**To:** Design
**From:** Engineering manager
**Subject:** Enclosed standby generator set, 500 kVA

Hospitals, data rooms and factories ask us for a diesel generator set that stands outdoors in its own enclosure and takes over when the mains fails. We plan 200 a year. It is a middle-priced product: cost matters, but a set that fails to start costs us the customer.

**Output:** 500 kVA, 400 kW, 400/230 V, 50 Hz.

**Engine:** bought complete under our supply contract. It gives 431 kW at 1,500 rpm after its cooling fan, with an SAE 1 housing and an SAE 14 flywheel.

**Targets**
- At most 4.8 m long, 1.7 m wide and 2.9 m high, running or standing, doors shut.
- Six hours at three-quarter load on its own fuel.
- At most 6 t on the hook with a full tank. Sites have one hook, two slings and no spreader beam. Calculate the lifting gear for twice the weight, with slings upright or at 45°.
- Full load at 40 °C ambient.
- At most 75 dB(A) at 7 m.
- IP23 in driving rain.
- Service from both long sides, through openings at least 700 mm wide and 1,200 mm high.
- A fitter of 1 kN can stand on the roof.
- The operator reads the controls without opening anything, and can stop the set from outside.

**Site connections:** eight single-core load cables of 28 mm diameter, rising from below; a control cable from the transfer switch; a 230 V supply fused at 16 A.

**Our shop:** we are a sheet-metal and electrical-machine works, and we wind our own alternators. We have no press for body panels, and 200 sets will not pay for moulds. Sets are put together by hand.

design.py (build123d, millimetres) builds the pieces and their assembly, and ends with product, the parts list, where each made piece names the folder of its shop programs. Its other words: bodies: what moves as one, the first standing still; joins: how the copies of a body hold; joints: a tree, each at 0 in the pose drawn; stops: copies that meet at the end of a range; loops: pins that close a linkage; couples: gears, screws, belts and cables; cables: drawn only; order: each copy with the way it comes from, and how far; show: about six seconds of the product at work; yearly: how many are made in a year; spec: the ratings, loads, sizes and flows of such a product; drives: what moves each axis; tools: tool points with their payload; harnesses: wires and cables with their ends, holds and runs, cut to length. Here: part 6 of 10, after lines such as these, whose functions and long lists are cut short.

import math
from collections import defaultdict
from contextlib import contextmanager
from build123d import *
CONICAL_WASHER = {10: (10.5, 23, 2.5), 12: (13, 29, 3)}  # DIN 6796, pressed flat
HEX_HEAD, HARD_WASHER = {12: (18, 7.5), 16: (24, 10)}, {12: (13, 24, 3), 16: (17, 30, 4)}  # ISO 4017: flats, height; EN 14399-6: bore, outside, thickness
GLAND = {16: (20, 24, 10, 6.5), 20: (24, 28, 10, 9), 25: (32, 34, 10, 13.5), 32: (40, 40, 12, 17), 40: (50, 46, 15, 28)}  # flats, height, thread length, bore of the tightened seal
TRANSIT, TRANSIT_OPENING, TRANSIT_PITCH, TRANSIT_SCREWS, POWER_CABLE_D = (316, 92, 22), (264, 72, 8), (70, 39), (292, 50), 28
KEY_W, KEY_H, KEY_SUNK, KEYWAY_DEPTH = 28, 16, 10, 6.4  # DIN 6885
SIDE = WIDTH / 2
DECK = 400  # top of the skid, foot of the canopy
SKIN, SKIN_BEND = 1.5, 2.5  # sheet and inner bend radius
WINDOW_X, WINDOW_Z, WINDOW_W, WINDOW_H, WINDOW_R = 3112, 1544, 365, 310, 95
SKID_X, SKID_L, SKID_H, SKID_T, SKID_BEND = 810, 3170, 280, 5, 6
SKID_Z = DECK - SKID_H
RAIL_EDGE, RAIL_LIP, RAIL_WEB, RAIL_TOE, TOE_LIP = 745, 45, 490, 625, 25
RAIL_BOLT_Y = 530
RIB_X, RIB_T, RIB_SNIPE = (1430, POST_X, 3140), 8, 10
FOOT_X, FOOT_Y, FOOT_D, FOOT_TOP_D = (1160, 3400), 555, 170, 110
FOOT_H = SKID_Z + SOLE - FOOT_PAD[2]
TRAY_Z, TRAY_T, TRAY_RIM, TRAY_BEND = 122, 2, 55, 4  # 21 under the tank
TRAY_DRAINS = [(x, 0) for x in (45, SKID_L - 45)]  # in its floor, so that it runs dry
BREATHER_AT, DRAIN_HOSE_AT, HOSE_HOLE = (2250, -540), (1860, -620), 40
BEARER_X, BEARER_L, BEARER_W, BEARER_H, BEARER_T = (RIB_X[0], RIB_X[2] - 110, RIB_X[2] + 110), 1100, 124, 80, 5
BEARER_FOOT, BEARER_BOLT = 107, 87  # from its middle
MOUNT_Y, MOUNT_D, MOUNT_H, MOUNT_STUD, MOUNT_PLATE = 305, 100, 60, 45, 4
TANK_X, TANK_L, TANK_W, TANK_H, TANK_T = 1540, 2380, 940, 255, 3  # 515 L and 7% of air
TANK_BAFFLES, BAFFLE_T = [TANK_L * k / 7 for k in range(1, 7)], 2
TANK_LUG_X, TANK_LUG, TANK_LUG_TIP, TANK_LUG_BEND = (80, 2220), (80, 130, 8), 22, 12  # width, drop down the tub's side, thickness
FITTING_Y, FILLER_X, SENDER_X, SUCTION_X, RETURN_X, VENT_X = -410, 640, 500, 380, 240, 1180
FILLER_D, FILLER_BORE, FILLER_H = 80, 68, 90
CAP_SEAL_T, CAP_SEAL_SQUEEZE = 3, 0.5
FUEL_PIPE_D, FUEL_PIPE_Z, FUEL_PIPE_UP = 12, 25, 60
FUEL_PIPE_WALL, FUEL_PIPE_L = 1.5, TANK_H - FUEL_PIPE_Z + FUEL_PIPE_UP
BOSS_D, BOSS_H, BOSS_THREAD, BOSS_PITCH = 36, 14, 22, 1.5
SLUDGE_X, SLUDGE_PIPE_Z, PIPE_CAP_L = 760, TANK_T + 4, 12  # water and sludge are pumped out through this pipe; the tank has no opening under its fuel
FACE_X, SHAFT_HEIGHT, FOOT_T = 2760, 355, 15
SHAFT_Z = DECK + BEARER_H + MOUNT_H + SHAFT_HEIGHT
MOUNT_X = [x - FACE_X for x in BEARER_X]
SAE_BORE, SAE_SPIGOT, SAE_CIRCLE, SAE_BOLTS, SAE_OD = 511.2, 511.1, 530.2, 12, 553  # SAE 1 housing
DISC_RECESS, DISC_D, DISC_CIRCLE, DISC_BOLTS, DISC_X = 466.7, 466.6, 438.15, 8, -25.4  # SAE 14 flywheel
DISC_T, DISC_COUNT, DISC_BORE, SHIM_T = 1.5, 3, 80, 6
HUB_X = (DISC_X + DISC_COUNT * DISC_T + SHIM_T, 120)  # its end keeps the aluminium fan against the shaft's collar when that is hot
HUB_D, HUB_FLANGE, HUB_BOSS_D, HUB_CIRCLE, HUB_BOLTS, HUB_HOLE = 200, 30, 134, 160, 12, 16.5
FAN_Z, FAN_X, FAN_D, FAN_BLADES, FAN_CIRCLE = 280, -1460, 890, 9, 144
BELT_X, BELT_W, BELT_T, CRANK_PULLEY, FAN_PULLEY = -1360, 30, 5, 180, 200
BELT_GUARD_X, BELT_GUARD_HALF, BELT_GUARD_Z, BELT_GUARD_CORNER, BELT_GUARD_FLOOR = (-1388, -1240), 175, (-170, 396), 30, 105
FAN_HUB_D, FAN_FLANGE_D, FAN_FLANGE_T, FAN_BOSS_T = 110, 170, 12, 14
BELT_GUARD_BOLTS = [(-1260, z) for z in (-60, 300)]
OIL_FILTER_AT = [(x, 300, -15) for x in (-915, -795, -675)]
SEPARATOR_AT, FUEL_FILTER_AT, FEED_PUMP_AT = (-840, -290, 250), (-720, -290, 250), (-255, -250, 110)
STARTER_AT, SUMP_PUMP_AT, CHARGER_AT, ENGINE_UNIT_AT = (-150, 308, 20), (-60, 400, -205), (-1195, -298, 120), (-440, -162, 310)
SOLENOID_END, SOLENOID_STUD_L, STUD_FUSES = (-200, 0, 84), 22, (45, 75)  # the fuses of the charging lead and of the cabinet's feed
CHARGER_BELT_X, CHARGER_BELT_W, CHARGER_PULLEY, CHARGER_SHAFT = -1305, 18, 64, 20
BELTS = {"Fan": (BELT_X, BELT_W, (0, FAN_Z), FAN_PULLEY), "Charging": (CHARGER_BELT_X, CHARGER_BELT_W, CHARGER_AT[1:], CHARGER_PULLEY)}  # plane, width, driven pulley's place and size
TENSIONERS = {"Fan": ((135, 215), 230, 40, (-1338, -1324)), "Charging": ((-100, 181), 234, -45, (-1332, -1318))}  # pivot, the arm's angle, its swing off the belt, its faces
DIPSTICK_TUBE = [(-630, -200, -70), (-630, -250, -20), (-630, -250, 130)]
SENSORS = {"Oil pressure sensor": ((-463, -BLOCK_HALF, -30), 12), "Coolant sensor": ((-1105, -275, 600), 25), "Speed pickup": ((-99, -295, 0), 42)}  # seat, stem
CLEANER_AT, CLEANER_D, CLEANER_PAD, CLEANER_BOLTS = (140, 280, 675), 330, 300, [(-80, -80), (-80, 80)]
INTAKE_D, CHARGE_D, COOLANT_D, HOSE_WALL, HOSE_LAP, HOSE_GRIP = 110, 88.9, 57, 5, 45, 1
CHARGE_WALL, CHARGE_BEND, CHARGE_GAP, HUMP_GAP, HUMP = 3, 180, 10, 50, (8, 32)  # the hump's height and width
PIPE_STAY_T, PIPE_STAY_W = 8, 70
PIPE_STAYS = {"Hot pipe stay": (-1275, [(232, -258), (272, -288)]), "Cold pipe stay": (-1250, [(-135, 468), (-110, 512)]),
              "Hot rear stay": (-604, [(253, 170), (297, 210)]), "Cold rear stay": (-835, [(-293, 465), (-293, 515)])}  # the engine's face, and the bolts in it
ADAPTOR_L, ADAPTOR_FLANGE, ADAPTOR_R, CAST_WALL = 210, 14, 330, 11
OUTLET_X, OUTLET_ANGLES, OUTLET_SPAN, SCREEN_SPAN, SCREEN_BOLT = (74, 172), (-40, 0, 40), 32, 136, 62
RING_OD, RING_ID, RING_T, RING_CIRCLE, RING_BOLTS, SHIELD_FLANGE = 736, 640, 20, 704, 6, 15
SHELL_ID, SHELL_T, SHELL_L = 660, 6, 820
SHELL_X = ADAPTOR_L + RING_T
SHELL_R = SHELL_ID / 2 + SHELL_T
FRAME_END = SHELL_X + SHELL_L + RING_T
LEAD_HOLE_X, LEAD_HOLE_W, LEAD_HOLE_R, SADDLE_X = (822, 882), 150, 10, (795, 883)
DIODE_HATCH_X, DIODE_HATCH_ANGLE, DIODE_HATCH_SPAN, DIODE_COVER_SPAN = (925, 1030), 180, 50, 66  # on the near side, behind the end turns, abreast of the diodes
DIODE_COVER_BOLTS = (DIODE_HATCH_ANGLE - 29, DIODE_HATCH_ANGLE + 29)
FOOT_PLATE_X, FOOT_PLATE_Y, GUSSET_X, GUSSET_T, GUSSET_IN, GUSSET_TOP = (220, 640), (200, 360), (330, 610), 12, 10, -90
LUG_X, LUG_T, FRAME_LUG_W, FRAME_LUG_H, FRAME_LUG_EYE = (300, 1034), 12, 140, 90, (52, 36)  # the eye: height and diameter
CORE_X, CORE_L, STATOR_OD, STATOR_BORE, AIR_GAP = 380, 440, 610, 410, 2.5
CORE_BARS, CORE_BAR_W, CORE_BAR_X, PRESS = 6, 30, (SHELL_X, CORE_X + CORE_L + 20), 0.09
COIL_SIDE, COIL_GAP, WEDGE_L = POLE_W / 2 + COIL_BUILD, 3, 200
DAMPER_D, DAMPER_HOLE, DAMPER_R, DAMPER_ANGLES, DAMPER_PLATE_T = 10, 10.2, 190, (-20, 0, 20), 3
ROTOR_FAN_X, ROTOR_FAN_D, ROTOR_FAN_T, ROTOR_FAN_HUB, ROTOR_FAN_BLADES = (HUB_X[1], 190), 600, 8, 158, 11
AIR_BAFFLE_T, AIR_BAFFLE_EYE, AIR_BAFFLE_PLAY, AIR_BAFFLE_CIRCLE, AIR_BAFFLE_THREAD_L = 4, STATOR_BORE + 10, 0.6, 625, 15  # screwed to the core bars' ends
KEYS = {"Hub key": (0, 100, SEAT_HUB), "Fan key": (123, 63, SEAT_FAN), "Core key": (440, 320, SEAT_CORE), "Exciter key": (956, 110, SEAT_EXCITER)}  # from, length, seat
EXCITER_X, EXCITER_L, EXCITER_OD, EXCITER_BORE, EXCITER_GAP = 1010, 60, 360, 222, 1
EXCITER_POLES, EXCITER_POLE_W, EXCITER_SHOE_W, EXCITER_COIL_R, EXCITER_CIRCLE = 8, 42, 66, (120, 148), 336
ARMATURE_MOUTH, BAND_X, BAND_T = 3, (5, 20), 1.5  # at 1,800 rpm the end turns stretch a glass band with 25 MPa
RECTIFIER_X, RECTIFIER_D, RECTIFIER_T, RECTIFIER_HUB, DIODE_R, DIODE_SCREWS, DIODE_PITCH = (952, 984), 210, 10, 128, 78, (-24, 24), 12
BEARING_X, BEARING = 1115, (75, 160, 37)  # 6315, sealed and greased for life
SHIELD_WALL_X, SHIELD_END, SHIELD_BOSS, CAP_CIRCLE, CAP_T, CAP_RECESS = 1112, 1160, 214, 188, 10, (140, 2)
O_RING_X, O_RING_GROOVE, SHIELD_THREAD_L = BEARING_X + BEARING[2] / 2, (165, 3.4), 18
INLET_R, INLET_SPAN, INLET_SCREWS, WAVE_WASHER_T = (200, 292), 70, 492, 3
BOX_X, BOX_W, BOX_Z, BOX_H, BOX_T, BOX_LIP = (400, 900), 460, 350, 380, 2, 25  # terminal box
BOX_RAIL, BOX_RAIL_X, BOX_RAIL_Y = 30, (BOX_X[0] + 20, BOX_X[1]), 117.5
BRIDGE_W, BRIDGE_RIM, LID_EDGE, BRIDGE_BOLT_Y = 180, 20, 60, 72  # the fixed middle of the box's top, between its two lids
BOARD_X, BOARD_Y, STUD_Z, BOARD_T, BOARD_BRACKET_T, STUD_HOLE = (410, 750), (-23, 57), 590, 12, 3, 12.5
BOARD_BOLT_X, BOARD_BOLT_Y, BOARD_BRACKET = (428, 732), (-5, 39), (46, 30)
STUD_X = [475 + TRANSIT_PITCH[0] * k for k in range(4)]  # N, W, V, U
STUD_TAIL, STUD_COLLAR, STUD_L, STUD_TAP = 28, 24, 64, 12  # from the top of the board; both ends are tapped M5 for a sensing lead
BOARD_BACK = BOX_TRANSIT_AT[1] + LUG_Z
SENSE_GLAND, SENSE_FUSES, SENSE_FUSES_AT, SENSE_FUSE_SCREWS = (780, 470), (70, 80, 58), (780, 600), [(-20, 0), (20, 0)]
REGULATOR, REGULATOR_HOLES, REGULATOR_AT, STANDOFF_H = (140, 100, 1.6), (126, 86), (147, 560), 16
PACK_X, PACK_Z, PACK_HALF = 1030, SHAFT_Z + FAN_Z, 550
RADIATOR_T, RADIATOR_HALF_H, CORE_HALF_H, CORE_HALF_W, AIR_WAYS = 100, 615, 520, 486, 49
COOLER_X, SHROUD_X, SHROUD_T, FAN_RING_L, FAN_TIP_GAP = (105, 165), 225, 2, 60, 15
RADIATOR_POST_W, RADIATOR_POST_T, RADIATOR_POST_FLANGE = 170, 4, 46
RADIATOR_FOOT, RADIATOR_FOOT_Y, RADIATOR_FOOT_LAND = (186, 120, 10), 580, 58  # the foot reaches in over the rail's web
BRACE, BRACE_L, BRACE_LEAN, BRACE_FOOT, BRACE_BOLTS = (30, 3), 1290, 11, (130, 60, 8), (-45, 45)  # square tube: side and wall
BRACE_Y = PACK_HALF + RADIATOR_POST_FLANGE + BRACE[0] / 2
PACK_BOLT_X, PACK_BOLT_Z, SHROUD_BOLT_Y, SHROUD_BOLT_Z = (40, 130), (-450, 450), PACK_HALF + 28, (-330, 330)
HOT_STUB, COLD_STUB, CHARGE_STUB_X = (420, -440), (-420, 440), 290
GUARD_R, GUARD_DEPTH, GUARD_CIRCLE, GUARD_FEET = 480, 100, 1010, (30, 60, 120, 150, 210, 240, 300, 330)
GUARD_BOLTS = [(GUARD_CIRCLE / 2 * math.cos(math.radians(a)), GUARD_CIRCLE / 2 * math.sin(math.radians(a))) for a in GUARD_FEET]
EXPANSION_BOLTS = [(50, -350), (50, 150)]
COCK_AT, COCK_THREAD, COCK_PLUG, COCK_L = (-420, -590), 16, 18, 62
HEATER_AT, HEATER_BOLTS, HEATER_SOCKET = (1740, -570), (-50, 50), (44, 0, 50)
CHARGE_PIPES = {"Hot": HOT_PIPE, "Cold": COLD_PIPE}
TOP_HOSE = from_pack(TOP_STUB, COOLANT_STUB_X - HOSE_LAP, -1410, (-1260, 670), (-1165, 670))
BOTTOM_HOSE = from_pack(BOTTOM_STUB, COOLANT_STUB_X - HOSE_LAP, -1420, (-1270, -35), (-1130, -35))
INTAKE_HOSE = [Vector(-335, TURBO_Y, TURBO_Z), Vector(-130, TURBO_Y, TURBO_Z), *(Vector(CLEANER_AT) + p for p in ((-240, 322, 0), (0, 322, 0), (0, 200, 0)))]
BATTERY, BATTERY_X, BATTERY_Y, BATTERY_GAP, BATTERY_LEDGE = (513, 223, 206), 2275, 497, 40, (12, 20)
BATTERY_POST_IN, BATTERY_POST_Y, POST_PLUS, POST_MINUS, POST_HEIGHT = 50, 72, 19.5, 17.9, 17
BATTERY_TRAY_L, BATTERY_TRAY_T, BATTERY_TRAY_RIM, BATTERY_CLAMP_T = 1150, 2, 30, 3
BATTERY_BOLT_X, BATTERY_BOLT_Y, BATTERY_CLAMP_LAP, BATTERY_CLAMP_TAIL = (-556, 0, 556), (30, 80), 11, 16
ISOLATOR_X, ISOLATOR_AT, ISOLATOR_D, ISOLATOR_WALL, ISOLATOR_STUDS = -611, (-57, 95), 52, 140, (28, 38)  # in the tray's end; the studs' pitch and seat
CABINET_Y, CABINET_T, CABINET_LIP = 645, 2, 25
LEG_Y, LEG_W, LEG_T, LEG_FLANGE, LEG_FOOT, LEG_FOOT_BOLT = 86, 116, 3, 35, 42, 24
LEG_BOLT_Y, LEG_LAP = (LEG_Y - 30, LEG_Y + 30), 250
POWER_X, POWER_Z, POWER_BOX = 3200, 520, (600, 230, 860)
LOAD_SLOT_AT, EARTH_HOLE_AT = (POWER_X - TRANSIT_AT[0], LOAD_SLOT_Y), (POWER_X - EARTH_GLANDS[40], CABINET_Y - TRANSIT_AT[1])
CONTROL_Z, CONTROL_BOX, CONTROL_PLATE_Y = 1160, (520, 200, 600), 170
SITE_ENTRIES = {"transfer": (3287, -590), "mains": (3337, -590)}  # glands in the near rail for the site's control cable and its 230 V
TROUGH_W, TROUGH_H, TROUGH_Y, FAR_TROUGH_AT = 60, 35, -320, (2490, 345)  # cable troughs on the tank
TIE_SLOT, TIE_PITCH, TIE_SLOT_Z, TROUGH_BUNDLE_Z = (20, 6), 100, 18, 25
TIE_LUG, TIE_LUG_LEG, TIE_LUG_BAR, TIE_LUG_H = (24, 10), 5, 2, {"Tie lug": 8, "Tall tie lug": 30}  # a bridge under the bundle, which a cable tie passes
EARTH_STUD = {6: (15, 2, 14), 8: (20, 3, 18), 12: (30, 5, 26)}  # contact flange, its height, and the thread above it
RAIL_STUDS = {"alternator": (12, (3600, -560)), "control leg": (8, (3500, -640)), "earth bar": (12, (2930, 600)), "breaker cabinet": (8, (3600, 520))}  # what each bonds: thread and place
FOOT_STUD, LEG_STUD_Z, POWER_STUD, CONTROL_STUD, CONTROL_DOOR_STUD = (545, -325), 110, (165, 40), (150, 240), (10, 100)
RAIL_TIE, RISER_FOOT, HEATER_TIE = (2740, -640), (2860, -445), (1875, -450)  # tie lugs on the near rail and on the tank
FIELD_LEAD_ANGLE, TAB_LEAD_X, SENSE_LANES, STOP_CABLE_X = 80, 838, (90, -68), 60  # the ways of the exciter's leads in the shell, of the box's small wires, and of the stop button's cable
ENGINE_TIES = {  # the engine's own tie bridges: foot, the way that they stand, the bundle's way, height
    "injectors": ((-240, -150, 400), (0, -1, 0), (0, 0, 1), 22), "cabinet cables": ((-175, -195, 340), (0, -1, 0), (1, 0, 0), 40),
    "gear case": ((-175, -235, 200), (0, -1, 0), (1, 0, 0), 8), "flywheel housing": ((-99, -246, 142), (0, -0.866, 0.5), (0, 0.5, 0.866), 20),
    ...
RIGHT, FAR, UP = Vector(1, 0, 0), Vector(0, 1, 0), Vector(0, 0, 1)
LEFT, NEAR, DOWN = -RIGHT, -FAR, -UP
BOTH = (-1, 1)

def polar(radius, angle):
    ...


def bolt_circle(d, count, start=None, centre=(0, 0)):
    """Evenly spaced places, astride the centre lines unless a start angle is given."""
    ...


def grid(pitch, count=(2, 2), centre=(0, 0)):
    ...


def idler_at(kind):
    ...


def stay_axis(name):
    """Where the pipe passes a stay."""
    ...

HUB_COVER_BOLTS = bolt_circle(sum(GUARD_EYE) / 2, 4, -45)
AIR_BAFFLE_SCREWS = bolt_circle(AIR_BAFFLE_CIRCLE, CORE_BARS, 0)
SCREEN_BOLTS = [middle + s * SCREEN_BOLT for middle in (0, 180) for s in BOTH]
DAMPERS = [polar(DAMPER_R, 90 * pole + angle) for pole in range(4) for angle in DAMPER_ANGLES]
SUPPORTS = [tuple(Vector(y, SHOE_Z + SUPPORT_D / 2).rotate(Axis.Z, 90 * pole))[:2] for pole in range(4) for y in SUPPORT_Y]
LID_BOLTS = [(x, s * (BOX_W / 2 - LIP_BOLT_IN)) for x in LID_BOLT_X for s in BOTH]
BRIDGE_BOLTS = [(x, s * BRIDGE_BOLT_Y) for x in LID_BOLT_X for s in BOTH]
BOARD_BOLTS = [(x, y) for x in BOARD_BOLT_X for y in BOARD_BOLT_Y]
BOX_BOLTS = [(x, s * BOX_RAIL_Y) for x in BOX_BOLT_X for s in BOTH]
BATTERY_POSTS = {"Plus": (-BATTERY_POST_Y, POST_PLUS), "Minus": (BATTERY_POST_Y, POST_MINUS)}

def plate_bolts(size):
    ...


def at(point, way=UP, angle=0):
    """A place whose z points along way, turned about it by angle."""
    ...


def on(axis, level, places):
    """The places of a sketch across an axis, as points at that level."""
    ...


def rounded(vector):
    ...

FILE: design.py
class Sequence:
    """Takes down each copy's place, body, joins and step as the set is put together. Places and ways are those of the current frame."""

    def __init__(self):
        self.places, self.bodies, self.joins, self.steps = defaultdict(list), defaultdict(list), [], []
        self.frame, self.body, self.aside = Location(), "frame", {}
        self.ties, self.studs, self.grips = {}, {}, {}  # tie lugs, earth studs and glands by name: each one's copy, its place, and its height or thread

    def point(self, point):
        return rounded((self.frame * Pos(*point)).position)

    def way(self, way):
        return rounded(Vector(self.point(way)) - self.frame.position)

    @contextmanager
    def within(self, frame=Location(), body=None):
        before = self.frame, self.body
        self.frame, self.body = self.frame * frame, body or self.body
        yield
        self.frame, self.body = before

    @contextmanager
    def group(self, name, way, travel, then=()):
        """What is built aside, and then comes in as one."""
        outer, self.steps = self.steps, []
        yield
        outer.append({"group": name, "steps": self.steps})
        self.steps = outer
        self.step(["@" + name], way, travel, then)

    @contextmanager
    def opened(self, bodies, move):
        """Work that is done through an open door."""
        self.aside = {"aside": {name: self.way(move) for body in bodies for name in self.bodies[body]}}
        yield
        self.aside = {}

    def step(self, names, way, travel, then=()):
        """way is where they come from, or a word for what is wound in place; then are further moves, from there outward."""
        if isinstance(way, str):
            entry = {"in_place": way}
        elif then:
            entry = {"path": [self.way(move) for move in (way * travel, *then) if any(move)]}
        else:
            entry = {"from": self.way(way), "travel": travel} if self.steps else {}
        self.steps.append({"put": names, **entry, **self.aside})

    def latest(self):
        return self.steps[-1]["put"][0]

    def place(self, piece, spots=Location(), body=None):
        names = []
        for spot in spots if isinstance(spots, list) else [spots]:
            self.places[piece].append(self.frame * spot)
            names.append(f"{piece}-{len(self.places[piece])}")
        self.bodies[body or self.body] += names
        return names

    def join(self, these, those, kind):
        self.joins += [[a, b, kind] for a in these for b in those]

    def put(self, piece, spots=Location(), way=UP, travel=100, then=(), **joins):
        """Brings copies in, joined as the keywords say: weld=[copies], glue=[copies] and so on."""
        names = self.place(piece, spots)
        self.step(names, way, travel, then)
        for kind, others in joins.items():
            self.join(names, others, kind)
        return names

    def screws(self, piece, points, way, travel, then=(), **joins):
        return self.put(piece, [at(point, way) for point in points], way, travel, then, **joins)

    def nuts(self, d, points, way, travel=15, then=()):
        return self.screws(f"Flange nut M{d}", points, way, travel, then)

    def bolts(self, d, length, points, way, grip=None, kind="Flange bolt", then=(), nuts_then=()):
        """Heads bear on the points and look along way; with a grip, nuts go on behind."""
        names = self.screws(f"{kind} M{d}x{length}", points, way, length + 1, then)
        if grip:
            self.nuts(d, [Vector(point) - way * grip for point in points], -way, length - grip + 1, nuts_then)
        return names

    def sprung_bolts(self, d, length, points, way, grip=None, nuts_then=()):
        """Bolts on conical washers, for joints that carry current."""
        washer = CONICAL_WASHER[d][2]
        self.screws(f"Conical washer M{d}", points, way, 10)
        return self.bolts(d, length, [point + way * washer for point in points], way, grip and grip + washer, nuts_then=nuts_then)

    def coupling_bolts(self, d, length, points, way, travel, then=()):
        """High-tensile bolts on hardened washers."""
        self.screws(f"Hard washer M{d}", points, way, travel, then)
        self.screws(f"Coupling bolt M{d}x{length}", [Vector(point) + way * HARD_WASHER[d][2] for point in points], way, travel, then)

    def hot_bolts(self, length, points, way, grip=None, then=()):
        """The exhaust's heat-resisting M12 bolts and nuts."""
        self.bolts(12, length, points, way, kind="Exhaust bolt", then=then)
        if grip:
            self.screws("Exhaust nut M12", [Vector(point) - way * grip for point in points], -way, length - grip + 1)

    def clinch(self, sheet, points, way, then=(), d=6):
        self.screws(f"Clinch nut M{d}", points, way, 5, then, press=sheet)

    def gland(self, name, thread, point, way, wall, then=()):
        self.grips[name] = *self.screws(f"Gland M{thread}", [point], way, 20), self.frame * at(point, way), thread
        self.screws(f"Gland nut M{thread}", [Vector(point) - way * wall], -way, 40, then)

    def transit(self, point, way, wall, then=()):
        """Screwed on from inside."""
        self.put("Cable transit", at(point, way), way, 30)
        self.bolts(6, 12, [(at(point, way) * Pos(*screw, -wall)).position for screw in grid(TRANSIT_SCREWS)], -way, then=then)

    def tie_lugs(self, piece, feet, way, along, sheet, travel=10, then=()):
        """Welded on before the sheet is coated; the bundle runs along."""
        spots = [Plane(foot, x_dir=along, z_dir=way).location for foot in feet.values()]
        for name, copy, spot in zip(feet, self.put(piece, spots, way, travel, then, weld=sheet), spots):
            self.ties[name] = copy, self.frame * spot, TIE_LUG_H[piece]

    def earth_stud(self, name, d, point, way, sheet, then=()):
        """Welded on before the sheet is coated."""
        self.studs[name] = *self.screws(f"Earth stud M{d}", [point], way, 10, then, weld=sheet), self.frame * at(point, way) * Pos(0, 0, EARTH_STUD[d][1]), d

    def earth_nut(self, name, then=()):
        _, spot, d = self.studs[name]
        local = self.frame.inverse() * spot
        self.nuts(d, [local.position], local.z_axis.direction, EARTH_STUD[d][2] + 1, then)


class Harness:
    """Takes down the ends, holds, runs and wires of a harness that is laid after the latest step. Places and ways are those of the current frame."""

    def __init__(self, name):
        self.ends, self.holds, self.runs, self.wires, self.cables = {}, {}, [], [], []
        HARNESSES.append({"name": name, "after": build.latest(), **vars(self)})

    def end(self, name, copy, by, point, out, row=None, **more):
        self.ends[name] = {"on": copy, "by": by, "at": build.point(point), "out": build.way(Vector(out).normalized()), **({"row": build.way(row)} if row else {}), **more}
        return name

    def clamps(self, name, copy, pins, out):
        """Ferrules in screw clamps, whose mouths lie at the pins."""
        middle = sum(map(Vector, pins.values()), Vector()) / len(pins)
        return self.end(name, copy, "ferrule", middle, out, pins={str(pin): build.point(point) for pin, point in pins.items()})

    def earth_ring(self, stud, out, **more):
        copy, spot, d = build.studs[stud]
        local = build.frame.inverse() * spot
        return self.end(stud, copy, f"ring M{d}", local.position, out, local.z_axis.direction, **more)

    def free_end(self, name, by, point, along):
        """Where a jacket is stripped, or a cable goes on to the site."""
        self.ends[name] = {"body": build.body, "by": by, "at": build.point(point), "along" if by == "strip" else "out": build.way(along)}
        return name

    def hold(self, name, point, along, **kind):
        """A fork, unless kind names what holds it."""
        self.holds[name] = {**kind, "at": build.point(point), "along": build.way(Vector(along).normalized())}
        return name

    def tie(self, name, d, **more):
        """A cable tie round a bundle of this diameter and the lug of this name."""
        copy, spot, height = build.ties[name]
        local = build.frame.inverse() * spot
        return self.hold(name, (local * Pos(0, 0, height + d / 2)).position, local.x_axis.direction, tie=copy, **more)

    def gland(self, name):
        copy, spot, thread = build.grips[name]
        local = build.frame.inverse() * spot
        return self.hold(name, (local * Pos(0, 0, GLAND[thread][1] / 2)).position, local.z_axis.direction, by=copy)

    def trough_ties(self, copy, wall, d, slots):
        """Cable ties through the slots in one wall of a trough, at these places along it."""
        piece, _, number = copy.rpartition("-")
        with build.within(build.frame.inverse() * build.places[piece][int(number) - 1]):
            return [self.hold(f"tie {len(self.holds) + 1}", (x, wall * (TROUGH_W / 2 - SKIN - d / 2), TROUGH_BUNDLE_Z), RIGHT, tie=copy) for x in slots]

    def run(self, *via, **how):
        """Ends and holds in turn, with free lengths and points between them. A span that has neither is straight; one that is dressed is cut to its way."""
        steps = []
        for before, item in zip((None, *via), via):
            if isinstance(before, str) and not isinstance(item, int):
                straight = before in self.holds and isinstance(item, str) and item in self.holds and not how.get("dressed")
                steps.append(math.ceil(math.dist(self.holds[before]["at"], self.holds[item]["at"]) - 0.01) if straight else 0)
            steps.append(item if isinstance(item, (str, int)) else build.point(item))
        self.runs.append({"via": steps, **how})

    def dress(self, *via, **how):
        self.run(*via, dressed=True, **how)

    def wire(self, net, start, end, size, amps):
        """Between two pins, or two ends that have only one."""
        self.wires.append([net, *(pin if "." in pin else f"{pin}.1" for pin in (start, end)), size, amps])

    def cable(self, kind, d, start, end, cores):
        self.cables.append({"kind": kind, "d": d, "from": start, "to": end, "cores": [[net, str(a), str(b), colour, amps] for net, a, b, colour, amps in cores]})

    def lead(self, net, size, amps, *via, dressed=True):
        """One wire on a way of its own."""
        self.run(*via, **({"dressed": True} if dressed else {}))
        self.wire(net, via[0], via[-1], size, amps)


build = Sequence()
JOINTS, STOPS, LOOPS, CABLES, HARNESSES = [], [], [], [], []
MACHINES, PACK = Pos(FACE_X, 0, SHAFT_Z), Pos(PACK_X, 0, PACK_Z)
POWER_CABINET, CONTROL_CABINET = Pos(POWER_X, CABINET_Y, POWER_Z) * Rot(0, 0, 180), Pos(WINDOW_X, -CABINET_Y, CONTROL_Z)
ISOLATOR_PLACE = Pos(BATTERY_X, BATTERY_Y, DECK) * at((ISOLATOR_X, *ISOLATOR_AT), LEFT)
BOARD_PLACE, REGULATOR_PLACE = Pos(0, BOARD_BACK, STUD_Z) * Rot(90, 0, 0), at((BOX_X[1] - BOX_T - STANDOFF_H, *REGULATOR_AT), LEFT, -90)  # in the terminal box
RISER_X, SITE_RISER_X, RISER_Y = WINDOW_X - CONTROL_BOX[0] / 2, WINDOW_X + CONTROL_BOX[0] / 2, LEG_Y - CABINET_Y


def half_turn(turned):
    return Rot(0, 0, 180 if turned else 0)


def by_side(points):
    """The points of the near side and those of the far side."""
    return [(side, own) for side in BOTH if (own := [point for point in points if Vector(point).Y * side > 0])]


def bolt_to_deck(d, length, places, thickness, then=(), backing=0):
    """Bolts down through a rail's top flange, at places in the product; the nuts come in under its lip."""
    for _, own in by_side(places):
        build.bolts(d, length, on("Z", DECK + thickness, own), UP, then=then)
        build.nuts(d, on("Z", DECK - SKID_T - backing, own), DOWN, RAIL_LIP)


def joint(name, kind, moves, point, axis, span=None, base="frame", stops=(), **more):
    JOINTS.append({"name": name, "type": kind, "on": base, "moves": moves, "at": build.point(point), "axis": build.way(axis), **({"range": span} if span else {}), **more})
    STOPS.extend({"joint": name, "at": end, "between": pair} for end, pair in zip(span or (), stops) if pair)


def lay(d, finish, route):
    """A hose or pipe through (x, y, z) or (x, y, z, heading)."""
    points, through = [Vector(*place[:3]) for place in route], []
    for k, (place, here) in enumerate(zip(route, points)):
        heading = place[3] if len(place) > 3 else sum(((b - a).normalized() for a, b in list(zip(points, points[1:]))[max(k - 1, 0):k + 1]), Vector())
        through.append([build.body, build.point(here), build.way(heading.normalized())])
    CABLES.append({"d": d, "finish": finish, "through": through})


def straight_runs(corners, radius):
    """A route of straights, with bends of this radius at the corners."""
    points = [Vector(corner) for corner in corners]
    ways = [(b - a).normalized() for a, b in zip(points, points[1:])]
    route = [(*points[0], ways[0])]
    for corner, before, after in zip(points[1:], ways, ways[1:]):
        setback = radius * math.tan(math.radians(before.get_angle(after) / 2))
        route += [(*(corner - before * setback), before), (*(corner + after * setback), after)]
    return [*route, (*points[-1], ways[-1])]


HANDS = {-1: "left", 1: "right"}


def door_label(side, hand):
    return f"{'far' if side > 0 else 'near'} {HANDS[hand]}"


def fit_skid():
    with build.within(Pos(SKID_X, 0, SKID_Z)):
        tray = build.put("Drip tray", Pos(0, 0, TRAY_Z - SKID_Z))
        rails = [build.put(name, way=way, weld=tray) for name, way in (("Near rail", NEAR), ("Far rail", FAR))]
        for side, own in zip(BOTH, rails):
            ribs = [Pos(x - SKID_X, 0, 0) * half_turn(side < 0) for x in RIB_X]
            doubler = build.put("Portal doubler", ribs[1] * Pos(0, 0, SKID_H - SKID_T), DOWN, RAIL_LIP, [FAR * side * SKID_H], weld=own)
            build.put("Portal rib", ribs[1], LEFT, SKID_L, weld=own + doubler)
            for rib, way in zip(ribs[::2], (LEFT, RIGHT)):
                build.put("Skid rib", rib, way, SKID_L / 2, weld=own)
            build.put("Foot pad", [Pos(x - SKID_X, side * FOOT_Y, FOOT_H - SKID_Z) for x in FOOT_X], DOWN, weld=own)
        for x, way in ((0, LEFT), (SKID_L - SKID_T, RIGHT)):
            build.put("Skid end", Pos(x, 0, 0), way, weld=[*rails[0], *rails[1], *tray])
        build.screws("Weld boss", on("Z", TRAY_Z - SKID_Z, TRAY_DRAINS), DOWN, 30, weld=tray)
        build.screws("Drain plug", on("Z", TRAY_Z - SKID_Z - BOSS_H, TRAY_DRAINS), DOWN, 15)
    for name, (d, place) in RAIL_STUDS.items():
        build.earth_stud(name, d, (*place, DECK), UP, rails[place[1] > 0])
    build.tie_lugs("Tie lug", {"rail": (*RAIL_TIE, DECK)}, UP, RIGHT, rails[0])
    build.put("Hose grommet", [Pos(*hole, DECK) for hole in (BREATHER_AT, DRAIN_HOSE_AT, EARTH_HOLE_AT)], UP, 20)
    build.put("Slot grommet", Pos(*LOAD_SLOT_AT, DECK), UP, 20)
    for name, place in SITE_ENTRIES.items():
        build.gland(f"{name} entry", 20, (*place, DECK), UP, SKID_T)
    feet = [(x, s * FOOT_Y) for x in FOOT_X for s in BOTH]
    build.put("Foot", [Pos(*foot) for foot in feet], DOWN)
    for _, own in by_side(feet):
        build.bolts(16, 40, on("Z", SKID_Z + TOE_LIP, own), UP)


def fit_tank():
    with build.group("tank", UP, 400), build.within(Pos(TANK_X, 0, DECK - TANK_H)):
        tub, ends = build.put("Tank tub"), []
        baffles = build.put("Tank baffle", [Pos(x, 0, TANK_T) for x in TANK_BAFFLES], UP, 300, weld=tub)
        for x, way in ((0, LEFT), (TANK_L - TANK_T, RIGHT)):
            ends += build.put("Tank end", Pos(x, 0, 0), way, weld=tub)
        lid = build.put("Tank lid", Pos(0, 0, TANK_H - TANK_T), weld=tub + ends + baffles)  # its slots are welded full and ground flush
        for side in BOTH:
            build.put("Tank lug", [Pos(x, side * RAIL_BOLT_Y, TANK_H) * half_turn(side < 0) for x in TANK_LUG_X], FAR * side, weld=tub)
        build.put("Long trough", Pos(-TANK_X, TROUGH_Y, TANK_H), weld=lid)  # stitch welds
        build.put("Cross trough", [Pos(RISER_X - TANK_X, 0, TANK_H) * Rot(0, 0, 90), Pos(FAR_TROUGH_AT[0] - TANK_X, FAR_TROUGH_AT[1], TANK_H)], weld=lid)
        build.tie_lugs("Tie lug", {"riser foot": (RISER_FOOT[0] - TANK_X, RISER_FOOT[1], TANK_H)}, UP, FAR, lid)
        build.tie_lugs("Tall tie lug", {"heater lug": (HEATER_TIE[0] - TANK_X, HEATER_TIE[1], TANK_H)}, UP, FAR, lid)
        build.put("Filler neck", Pos(FILLER_X, FITTING_Y, TANK_H), weld=lid)
        build.put("Weld boss", Pos(SENDER_X, FITTING_Y, TANK_H), weld=lid)
        for name, socket, x, z in (*(("Fuel pipe", "Pipe socket", x, FUEL_PIPE_Z) for x in (SUCTION_X, RETURN_X)),
                                   ("Fuel pipe", "Pipe socket", SLUDGE_X, SLUDGE_PIPE_Z), ("Vent pipe", "Vent socket", VENT_X, TANK_H)):
            build.put(name, Pos(x, FITTING_Y, z), UP, 300, weld=build.put(socket, Pos(x, FITTING_Y, TANK_H), weld=lid))
        build.put("Pipe cap", Pos(SLUDGE_X, FITTING_Y, SLUDGE_PIPE_Z + FUEL_PIPE_L), clamp=["Fuel pipe-3"])
        build.put("Level sender", Pos(SENDER_X, FITTING_Y, TANK_H + BOSS_H), UP, 300)
        cap = Pos(FILLER_X, FITTING_Y, TANK_H + FILLER_H + CAP_SEAL_T - CAP_SEAL_SQUEEZE)
        build.step(build.place("Filler cap", cap) + build.place("Filler cap seal", cap), UP, 100)
    bolt_to_deck(10, 30, [(TANK_X + x, s * RAIL_BOLT_Y) for x in TANK_LUG_X for s in BOTH], TANK_LUG[2])


def fit_bearers():
    for number, x in enumerate(BEARER_X, 1):
        with build.within(Pos(x, 0, DECK)):
            with build.group(f"bearer {number}", UP, 200):
                build.put("Bearer")
                for y in (-MOUNT_Y, MOUNT_Y):
                    plates = build.place("Mount cup", Pos(0, y, BEARER_H)) + build.place("Mount core", Pos(0, y, BEARER_H))
                    build.step(plates + build.place("Mount rubber", Pos(0, y, BEARER_H + MOUNT_PLATE)), UP, 50)
                    build.nuts(16, [(0, y, BEARER_H - BEARER_T)], DOWN, MOUNT_STUD)
        bolt_to_deck(12, 30, grid((2 * BEARER_BOLT, 2 * RAIL_BOLT_Y), centre=(x, 0)), BEARER_T)


def fit_stator():
    shell = build.put("Frame shell")
    bars = build.put("Core bar", [Rot(30 + 360 * k / CORE_BARS, 0, 0) for k in range(CORE_BARS)], LEFT, 700, weld=shell)
    build.put("Frame ring", Pos(SHELL_X, 0, 0) * half_turn(True), LEFT, weld=shell)
    build.put("Frame ring", Pos(FRAME_END - RING_T, 0, 0), RIGHT, weld=shell)
    for side in BOTH:
        gussets = build.put("Foot gusset", [Pos(x, 0, 0) * half_turn(side < 0) for x in GUSSET_X], DOWN, 300, weld=shell)
        foot = build.put("Alternator foot", Pos(0, 0, FOOT_T / 2 - SHAFT_HEIGHT) * Rot(90 - 90 * side, 0, 0), DOWN, weld=gussets)
        if side < 0:
            build.earth_stud("alternator foot", 12, (*FOOT_STUD, FOOT_T - SHAFT_HEIGHT), UP, foot, [NEAR * 100])
    build.tie_lugs("Tie lug", {"shell": (940, *polar(SHELL_ID / 2, FIELD_LEAD_ANGLE))}, Vector(0, *polar(-1, FIELD_LEAD_ANGLE)), RIGHT, shell, 20, [RIGHT * 200])
    build.put("Frame lug", [Pos(x, 0, 0) for x in LUG_X], weld=shell)
    build.put("Box rail", [Pos(0, s * BOX_RAIL_Y, BOX_Z) for s in BOTH], weld=shell)
    build.put("Box saddle", [Pos(x, 0, 0) for x in SADDLE_X], weld=shell)
    with build.within(Pos(CORE_X, 0, 0)):  # the bare core is pressed in against its stop and welded; it is wound and varnished in the frame
        core = build.put("Stator core", way=LEFT, travel=800, weld=bars)
        build.put("Stator winding", way="wound", glue=core)
    build.put("Air baffle", Pos(SHELL_X, 0, 0), LEFT)
    build.bolts(6, 16, on("X", SHELL_X - AIR_BAFFLE_T, AIR_BAFFLE_SCREWS), LEFT, kind="Cap screw")  # set in thread locker


def fit_key(name):
    start, length, seat = KEYS[name]
    build.put(name, Pos(start + length / 2, 0, seat / 2 - KEY_SUNK), UP, 30)


def fit_rotor():
    with build.group("rotor", LEFT, 1100), build.within(body="rotor"):
        shaft = build.put("Shaft")
        fit_key("Core key")
        with build.group("pole wheel", RIGHT, 750), build.within(Pos(CORE_X, 0, 0)):
            core = build.put("Rotor core", press=shaft)  # shrunk on hot
            bars = build.put("Damper bar", [Pos(0, *place) for place in DAMPERS], RIGHT, 500)
            for x, way in ((-DAMPER_PLATE_T, LEFT), (CORE_L, RIGHT)):
                build.put("Damper plate", Pos(x, 0, 0), way, 20, weld=bars)  # TIG
            build.put("Support bar", [Pos(0, *place) for place in SUPPORTS], RIGHT, 600, glue=core)
        poles = [Pos(CORE_X + CORE_L / 2, 0, 0) * Rot(90 * k, 0, 0) for k in range(4)]
        wraps = build.put("Pole wrap", poles, "wound", glue=core)
        for way in (LEFT, RIGHT):
            build.put("Pole collar", [pole * half_turn(way.X < 0) for pole in poles], way, CORE_L, glue=core)
        for pole, wrap, coil in zip(poles, wraps, build.put("Field coil", poles, "wound")):
            build.join([coil], [wrap], "glue")
            build.put("Coil wedge", pole * Pos(0, COIL_SIDE, COIL_SIDE), RIGHT, CORE_L, glue=[coil])
        fit_key("Exciter key")
        with build.group("rectifier", RIGHT, 250):
            build.join(build.put("Rectifier disc"), shaft, "press")
            for k, name in enumerate(("Varistor module", "Diode module", "Diode module")):
                with build.within(Rot(120 * k, 0, 0) * Pos(RECTIFIER_X[1] - RECTIFIER_T, 0, DIODE_R)):
                    build.put(name, way=LEFT)
                    build.bolts(5, 16, [(-6, y, 0) for y in DIODE_SCREWS], LEFT, kind="Cap screw")  # set in thread locker
        with build.group("exciter armature", RIGHT, 200), build.within(Pos(EXCITER_X, 0, 0)):
            winding = build.put("Armature winding", way="wound", glue=build.put("Armature core", press=shaft))
            build.put("Armature band", [at((-BAND_X[0], 0, 0), LEFT), at((EXCITER_L + BAND_X[0], 0, 0), RIGHT)], "wound", glue=winding)
        wire_rotor()
        seat = at((BEARING_X, 0, 0), RIGHT)
        inner = build.place("Bearing inner ring", seat)
        build.step(inner + build.place("Bearing outer ring", seat, "frame"), RIGHT, 60)
        build.join(inner, shaft, "press")
        build.put("Bearing circlip", Pos(BEARING_X + BEARING[2], 0, 0), RIGHT, 20, snap=shaft)
        fit_key("Fan key")
        build.put("Rotor fan", way=LEFT, travel=250, press=shaft)
        fit_key("Hub key")
        build.put("Drive hub", way=LEFT, travel=150, press=shaft)
        build.put("Disc shim", Pos(HUB_X[0] - SHIM_T, 0, 0), LEFT)
        for k in reversed(range(DISC_COUNT)):
            build.put("Coupling disc", Pos(DISC_X + k * DISC_T, 0, 0), LEFT)
        build.put("Disc shim", Pos(DISC_X - SHIM_T, 0, 0), LEFT)
        build.coupling_bolts(16, 45, on("X", DISC_X - SHIM_T, bolt_circle(HUB_CIRCLE, HUB_BOLTS, 0)), LEFT, 50)


def fit_shields():
    with build.group("rear shield", RIGHT, 200):
        build.put("Rear shield")
        with build.group("exciter field", LEFT, 100):
            core = build.put("Exciter field core", Pos(EXCITER_X, 0, 0))
            poles = [Pos(EXCITER_X + EXCITER_L / 2, 0, 0) * Rot(360 * k / EXCITER_POLES, 0, 0) for k in range(EXCITER_POLES)]
            for wrap, coil in zip(build.put("Exciter pole wrap", poles, "wound", glue=core), build.put("Exciter coil", poles, "wound")):
                build.join([coil], [wrap], "glue")
            wire_exciter_field()
        build.bolts(6, 70, on("X", EXCITER_X, bolt_circle(EXCITER_CIRCLE, 4)), LEFT, kind="Cap screw")  # set in thread locker
        build.put("Bearing O-ring", at((O_RING_X, 0, 0), RIGHT), RIGHT)
    build.bolts(12, 30, on("X", FRAME_END + SHIELD_FLANGE, bolt_circle(RING_CIRCLE, RING_BOLTS)), RIGHT)
    build.put("Wave washer", at((BEARING_X + BEARING[2], 0, 0), RIGHT), RIGHT)
    build.put("Bearing cap", Pos(SHIELD_END, 0, 0), RIGHT)
    build.bolts(8, 20, on("X", SHIELD_END + CAP_T, bolt_circle(CAP_CIRCLE, 4)), RIGHT)
    build.put("Inlet screen", Pos(SHIELD_WALL_X + CAST_WALL, 0, 0), RIGHT)
    build.bolts(6, 12, on("X", SHIELD_WALL_X + CAST_WALL + SKIN, bolt_circle(INLET_SCREWS, 4, 0)), RIGHT)
    build.put("Diode cover", way=NEAR)
    for angle in DIODE_COVER_BOLTS:
        build.bolts(6, 12, [(sum(DIODE_HATCH_X) / 2, *polar(SHELL_R + SKIN, angle))], Vector(0, *polar(1, angle)))
    build.put("Adaptor", way=LEFT, travel=300)
    build.bolts(12, 30, on("X", ADAPTOR_L - SHIELD_FLANGE, bolt_circle(RING_CIRCLE, RING_BOLTS)), LEFT)


STUDS, BOARD_ASIDE, BOARD_LIFT = [(x, 0) for x in STUD_X], 130, FAR * BOX_H  # as the board lies: from under the bridge, and out through a lid's opening


def fit_terminal_box():
    floor, top, end = BOX_Z + BOX_T, BOX_Z + BOX_H, BOX_X[1] - BOX_T
    with build.group("terminal box", UP, 200):
        box = build.put("Terminal box", Pos(0, 0, BOX_Z))
        build.tie_lugs("Tie lug", {f"floor {k}": (x, SENSE_LANES[0], floor) for k, x in enumerate((530, 650, 775), 1)}, UP, RIGHT, box, BOX_H)
        build.tie_lugs("Tall tie lug", {"regulator": (TAB_LEAD_X, 122, floor)}, UP, FAR, box, BOX_H)
        brackets = build.put("Board bracket", [Pos(x, BOARD_BACK, BOX_Z) for x in BOARD_BOLT_X], UP, BOX_H, weld=box)
        bridge = build.put("Box bridge", Pos(0, 0, top), weld=brackets)
        build.tie_lugs("Tall tie lug", {f"bridge {k}": (x, SENSE_LANES[1], top - BOX_T) for k, x in enumerate((545, 755), 1)}, DOWN, RIGHT, bridge, 10, [RIGHT * 400])
        build.put("Box end", Pos(BOX_X[0], 0, BOX_Z), LEFT, weld=box + bridge)
        build.put("Regulator end", Pos(end, 0, BOX_Z), RIGHT, weld=box + bridge)
        for side, points in by_side(on("Z", top - BOX_T, LID_BOLTS)):
            build.clinch(box, points, DOWN, [NEAR * side * 30])
        for side, points in by_side(on("Z", top - BOX_T, BRIDGE_BOLTS)):
            build.clinch(bridge, points, DOWN, [DOWN * BRIDGE_RIM, FAR * side * 50])
        build.put("Lead grommet", Pos(sum(LEAD_HOLE_X) / 2, 0, BOX_Z), DOWN, 20)
        posts = grid(REGULATOR_HOLES[::-1], centre=REGULATOR_AT)
        build.screws("Standoff", on("X", end, posts), LEFT, 20)
        build.bolts(4, 8, on("X", BOX_X[1], posts), RIGHT, kind="Pan screw")
        build.put("Regulator board", REGULATOR_PLACE, LEFT, 10, [UP * BOX_H])
        build.bolts(4, 8, on("X", end - STANDOFF_H - REGULATOR[2], posts), LEFT, kind="Pan screw", then=[LEFT * 30, UP * BOX_H])
        with build.within(BOARD_PLACE):
            with build.group("terminal board", UP, BOARD_ASIDE + STUD_TAIL, [BOARD_LIFT]):
                build.put("Terminal board")
                build.screws("Terminal stud", on("Z", BOARD_T, STUDS), UP, STUD_TAIL + 1)
                build.nuts(12, on("Z", 0, STUDS), DOWN, STUD_TAIL)
            build.bolts(6, 25, on("Z", BOARD_T, BOARD_BOLTS), UP, BOARD_T + BOARD_BRACKET_T, then=[UP * BOARD_ASIDE, BOARD_LIFT], nuts_then=[DOWN * BOARD_ASIDE, BOARD_LIFT])
        build.gland("box gland", 20, *on("Y", -BOX_W / 2, [SENSE_GLAND]), NEAR, BOX_T)
        with build.within(at(on("Y", BOX_T - BOX_W / 2, [SENSE_FUSES_AT])[0], FAR)):
            build.put("Sensing fuses", travel=30)
            build.bolts(4, 8, on("Z", -BOX_T, SENSE_FUSE_SCREWS), DOWN, kind="Pan screw")
    build.bolts(8, 20, on("Z", floor, BOX_BOLTS), UP)
    wire_regulator()


def hose_clamps(name, hose, ends):
    for point, way in ends:
        build.put(name, at(point - way * HOSE_LAP / 2, way), way, 40, clamp=hose)


def place_tensioner(kind):
    pivot, angle, swing, faces = TENSIONERS[kind]
    arm_name, idler_name, centre = f"{kind.lower()} tensioner", f"{kind.lower()} idler", (BELTS[kind][0], *idler_at(kind))
    arm = build.place(f"{kind} tensioner", Pos(0, *pivot) * Rot(angle, 0, 0), arm_name)
    joint(arm_name, "hinge", arm_name, (sum(faces) / 2, *pivot), RIGHT * math.copysign(1, swing), [0, abs(swing)], holds_by=["Engine-1", *arm])
    joint(idler_name, "hinge", idler_name, centre, RIGHT, base=arm_name)
    return arm + build.place(f"{kind} idler", Pos(*centre), idler_name)

def fit_engine_and_alternator():
    with build.within(MACHINES):
        with build.group("engine and alternator", UP, 600):
            crank, hub = build.place("Crankshaft", body="rotor"), build.place("Fan hub", Pos(0, 0, FAN_Z), "fan")
            parts = [("Engine", Location()), ("Turbine", Location()), ("Compressor", Location()), ("Starter", Pos(*STARTER_AT)), ("Sump pump", Pos(*SUMP_PUMP_AT)),
                     ("Charging alternator", Pos(*CHARGER_AT)), ("Engine control unit", Pos(*ENGINE_UNIT_AT)),
                     ("Oil filter", [Pos(*p) for p in OIL_FILTER_AT]), ("Water separator", Pos(*SEPARATOR_AT)), ("Fuel filter", Pos(*FUEL_FILTER_AT)),
                     ("Dipstick", Pos(*DIPSTICK_TUBE[-1])), *((name, at(seat, NEAR)) for name, (seat, _) in SENSORS.items())]
            pulley = build.place("Charging pulley", Pos(*CHARGER_AT), "charging pulley")
            tensioners = [name for kind in BELTS for name in place_tensioner(kind)]
            build.step([name for part in parts for name in build.place(*part)] + crank + hub + pulley + tensioners, UP, 0)
            build.ties.update({name: ("Engine-1", MACHINES * Plane(foot, x_dir=along, z_dir=way).location, height) for name, (foot, way, along, height) in ENGINE_TIES.items()})
            wire_engine()
            build.put("Stud fuse", Pos(*STARTER_AT) * Pos(*SOLENOID_END), LEFT, SOLENOID_STUD_L + 1, [LEFT * 150, FAR * 300])
            with build.group("alternator", RIGHT, 200):
                fit_stator()
                fit_rotor()
                fit_shields()
                fit_terminal_box()
            for _, points in by_side(on("X", ADAPTOR_FLANGE, bolt_circle(SAE_CIRCLE, SAE_BOLTS))):
                build.bolts(10, 30, points, RIGHT)
            with build.within(body="rotor"):  # through the adaptor's windows, in front of the fan
                for x, y, z in on("X", DISC_X + DISC_COUNT * DISC_T, bolt_circle(DISC_CIRCLE, DISC_BOLTS)):
                    build.coupling_bolts(12, 30, [(x, y, z)], RIGHT, ROTOR_FAN_X[0] + 6, then=[(0, math.copysign(DISC_D / 2, y) - y, -z)])
            for side in BOTH:
                build.put("Outlet screen", Rot(90 - 90 * side, 0, 0), FAR * side, 300)
            for angle in SCREEN_BOLTS:
                build.bolts(6, 12, [(sum(OUTLET_X) / 2, *polar(ADAPTOR_R + SKIN, angle))], Vector(0, *polar(1, angle)))
        for side in BOTH:
            build.nuts(16, [(x, side * MOUNT_Y, FOOT_T - SHAFT_HEIGHT) for x in MOUNT_X], UP, MOUNT_STUD - FOOT_T + 1)
        joint("crank", "hinge", "rotor", (0, 0, 0), RIGHT)
        joint("fan", "hinge", "fan", (BELT_X, 0, FAN_Z), RIGHT)
        joint("charging pulley", "hinge", "charging pulley", CHARGER_AT, RIGHT)
        build.put("Charging belt", Pos(CHARGER_BELT_X, 0, 0), "wound")
        build.put("Fan belt", Pos(BELT_X, 0, 0), "wound")


def fit_cooling():
    """Guard, fan, pipes and hoses go on the engine; the pack then slides onto them from the front."""
    build.put("Fan guard", PACK * Pos(SHROUD_X, 0, 0), LEFT, 200)
    with build.within(MACHINES):
        with build.within(Pos(FAN_X, 0, FAN_Z), "fan"):
            build.put("Fan", way=LEFT, travel=200)
            for y, z in bolt_circle(FAN_CIRCLE, 6):  # through the hand hole in the guard
                out = FAR * math.copysign(1, y)
                build.bolts(8, 25, [(FAN_FLANGE_T, y, z)], RIGHT, then=[RIGHT * 20, (0, y, z), out * FAN_CIRCLE - (0, 2 * y, 2 * z), RIGHT * 25, out * SIDE])
        for kind, way in CHARGE_PIPES.items():
            stays = {name: seat for name, seat in PIPE_STAYS.items() if name.startswith(kind)}
            with build.group(f"{kind.lower()} charge pipe", LEFT, HOSE_LAP + 1, [UP * 30, FAR * way[0].Y]):
                charge = build.put(f"{kind} charge pipe", Pos(way[0]))
                for name, (face, bolts) in stays.items():
                    y, z, _ = Vector(*bolts[0]) - stay_axis(name)
                    build.put(name, Pos(face, 0, 0), Vector(0, y, z).normalized(), weld=charge)
                for name, gap, end, out in (("Hump hose", HUMP_GAP, way[0], LEFT), ("Charge hose", CHARGE_GAP, way[-1], RIGHT)):
                    with build.group(f"{kind.lower()} {name.lower()}", out, 60):
                        hose_clamps("Charge hose clamp", build.put(name, at(end - out * HOSE_LAP, out)), [(end - out * HOSE_LAP, -out), (end + out * (gap + HOSE_LAP), out)])
            for face, bolts in stays.values():
                build.bolts(10, 25, on("X", face - PIPE_STAY_T, bolts), LEFT)
        for name, way in (("Top hose", TOP_HOSE), ("Bottom hose", BOTTOM_HOSE)):
            with build.group(name.lower(), LEFT, 50):
                hose_clamps("Coolant hose clamp", build.put(name, Pos(way[0])), [(way[0], LEFT), (way[-1], RIGHT)])
    with build.group("cooling pack", LEFT, 500), build.within(PACK):
        for side in BOTH:
            with build.group(f"radiator post {(side + 3) // 2}", FAR * side, 100):
                with build.within(Pos(RADIATOR_POST_W / 2, side * PACK_HALF, 0) * half_turn(side < 0)):
                    post = build.put("Radiator post")
                    build.put("Radiator foot", Pos(0, 0, DECK - PACK_Z), DOWN, weld=post)
                with build.within(Pos(RIB_X[0] - PACK_X, side * BRACE_Y, DECK - PACK_Z)):
                    brace = build.put("Radiator brace", Pos(0, 0, BRACE_FOOT[2]) * Rot(0, -BRACE_LEAN, 0), FAR * side, weld=post)
                    build.put("Brace foot", way=DOWN, weld=brace)
            if side < 0:
                radiator = build.put("Radiator", way=FAR)
                build.put("Charge cooler", way=RIGHT, travel=200)
            build.bolts(10, 20, [(x, side * (PACK_HALF + RADIATOR_POST_T), z) for x in PACK_BOLT_X for z in PACK_BOLT_Z], FAR * side)
        with build.group("shroud", RIGHT, 200):
            shroud = build.put("Fan shroud")
            build.put("Fan ring", at((SHROUD_X, 0, 0), RIGHT), RIGHT, weld=shroud)
            build.clinch(shroud, on("X", SHROUD_X - SHROUD_T, GUARD_BOLTS), LEFT)
        build.bolts(8, 16, [(RADIATOR_POST_W + SHROUD_T, s * SHROUD_BOLT_Y, z) for s in BOTH for z in SHROUD_BOLT_Z], RIGHT, SHROUD_T + RADIATOR_POST_T)
        with build.within(at((RADIATOR_T, *COCK_AT), RIGHT)):
            cock = build.place("Drain cock") + build.place("Drain cock plug", body="drain cock")
            build.step(cock, UP, 30)
            joint("drain cock", "hinge", "drain cock", (0, 0, COCK_PLUG), FAR, [0, 90], holds_by=cock)
        build.put("Expansion tank", Pos(0, 0, RADIATOR_HALF_H))
        build.bolts(8, 16, on("Z", RADIATOR_HALF_H + 4, EXPANSION_BOLTS), UP)
        build.put("Radiator gasket", way=LEFT, glue=radiator)
    bolt_to_deck(10, 30, [(PACK_X + x, s * RADIATOR_FOOT_Y) for x in PACK_BOLT_X for s in BOTH], RADIATOR_FOOT[2])
    for x in BRACE_BOLTS:
        bolt_to_deck(10, 30, [(RIB_X[0] + x, s * BRACE_Y) for s in BOTH], BRACE_FOOT[2], [RIGHT * x])
    with build.within(PACK):
        for point in on("X", SHROUD_X + 3, GUARD_BOLTS):
            out = FAR * math.copysign(1, point.Y)  # the lowest two come in under the charge pipe
            build.bolts(6, 12, [point], RIGHT, then=[DOWN * 73, out * PACK_HALF] if point.Z < HOT_STUB[1] + CHARGE_D else [out * 30])
    build.put("Coolant heater", Pos(*HEATER_AT, DECK), NEAR, 250)
    bolt_to_deck(8, 20, [(HEATER_AT[0] + x, HEATER_AT[1]) for x in HEATER_BOLTS], 3)
    for hose, stubs in {"Intake hose-1": ("Compressor", "Air cleaner"), "Top hose-1": ("Radiator", "Engine"), "Bottom hose-1": ("Radiator", "Engine"),
                        "Hump hose-1": ("Hot charge pipe", "Charge cooler"), "Charge hose-1": ("Hot charge pipe", "Compressor"),
                        "Hump hose-2": ("Cold charge pipe", "Charge cooler"), "Charge hose-2": ("Cold charge pipe", "Engine")}.items():
        build.join([hose], [f"{stub}-1" for stub in stubs], "clamp")


def fit_belt_guards():
    """With the cooling pack in place, as they come off for a change of belts."""
    with build.within(PACK * Pos(SHROUD_X + GUARD_DEPTH, 0, 0)):
        for side in BOTH:
            build.put("Hub cover", Rot(90 - 90 * side, 0, 0), FAR * side, SIDE)
        for side, points in by_side(on("X", SKIN, HUB_COVER_BOLTS)):
            build.bolts(6, 12, points, RIGHT, then=[FAR * side * 100])
    with build.within(MACHINES):
        for side, label, travel, then in ((-1, "Near", 400, [RIGHT * 30, NEAR * SIDE]), (1, "Far", 65, [UP * 400])):
            with build.group(f"{label.lower()} belt guard", FAR * side, travel, then):
                build.put(f"{label} guard front", way=LEFT, weld=build.put(f"{label} belt guard"))
            build.bolts(8, 16, on("Y", side * (BELT_GUARD_HALF + SKIN), BELT_GUARD_BOLTS), FAR * side)


def fit_air_cleaner():
    with build.within(MACHINES):
        with build.group("intake hose", RIGHT, 60, [UP * 100]):
            hose_clamps("Intake hose clamp", build.put("Intake hose", Pos(INTAKE_HOSE[0])), [(INTAKE_HOSE[0], LEFT), (INTAKE_HOSE[-1], NEAR)])
        build.put("Air cleaner", way=NEAR, travel=100, then=[UP * 100, RIGHT * 50, UP * 600])
        build.bolts(10, 20, on("Z", CLEANER_PAD + 6, CLEANER_BOLTS), UP)


def battery_place(number):
    return Pos(BATTERY_X, BATTERY_Y, DECK + BATTERY_TRAY_T) * half_turn(number == 2) * Pos(-(BATTERY[0] + BATTERY_GAP) / 2, 0, 0)


def battery_post(number, pole):
    return (battery_place(number) * Pos(BATTERY[0] / 2 - BATTERY_POST_IN, BATTERY_POSTS[pole][0], BATTERY[2])).position


def fit_batteries():
    build.put("Battery tray", Pos(BATTERY_X, BATTERY_Y, DECK), FAR, 400)
    with build.within(ISOLATOR_PLACE):
        switch = build.place("Battery isolator") + build.place("Battery isolator knob", body="battery isolator")
        build.step(switch, UP, 60)
        build.put("Battery isolator nut", way=DOWN, travel=60)
        joint("battery isolator", "hinge", "battery isolator", (0, 0, 0), UP, [0, 90], holds_by=switch)
    for number in (1, 2):
        build.put("Battery", battery_place(number), UP, BATTERY_TRAY_RIM, [FAR * 450])
    with build.within(Pos(BATTERY_X, BATTERY_Y, DECK + BATTERY_TRAY_T)):
        build.put("Battery end clamp", [Pos(BATTERY_BOLT_X[0], sum(BATTERY_BOLT_Y), 0) * half_turn(True), Pos(BATTERY_BOLT_X[2], 0, 0)], UP, 230)
        build.put("Battery middle clamp", travel=230)
    bolt_to_deck(8, 20, [(BATTERY_X + x, BATTERY_Y + y) for x in BATTERY_BOLT_X for y in BATTERY_BOLT_Y], BATTERY_TRAY_T + BATTERY_CLAMP_T)


def weld_cabinet(name, size):
    walls = build.put(name)
    bottom = build.put(f"{name} bottom", way=DOWN, weld=walls)
    build.put(f"{name} top", Pos(0, 0, size[2]) * Rot(0, 180, 0), weld=walls)
    return walls, bottom


def fit_legs(name, size, cabinet_z, **joins):
    return [build.put(name, Pos(side * size[0] / 2, LEG_Y, DECK - cabinet_z) * half_turn(side < 0), RIGHT * side, **joins) for side in BOTH]


def bolt_plate(size, plate_t):
    build.bolts(8, 16, on("Y", size[1], plate_bolts(size)), FAR, CABINET_T + plate_t)


def bolt_legs_down(x, size, side):
    bolt_to_deck(8, 20, [(x + s * (size[0] / 2 + LEG_FOOT_BOLT), side * (CABINET_Y - y)) for s in BOTH for y in LEG_BOLT_Y], LEG_T)
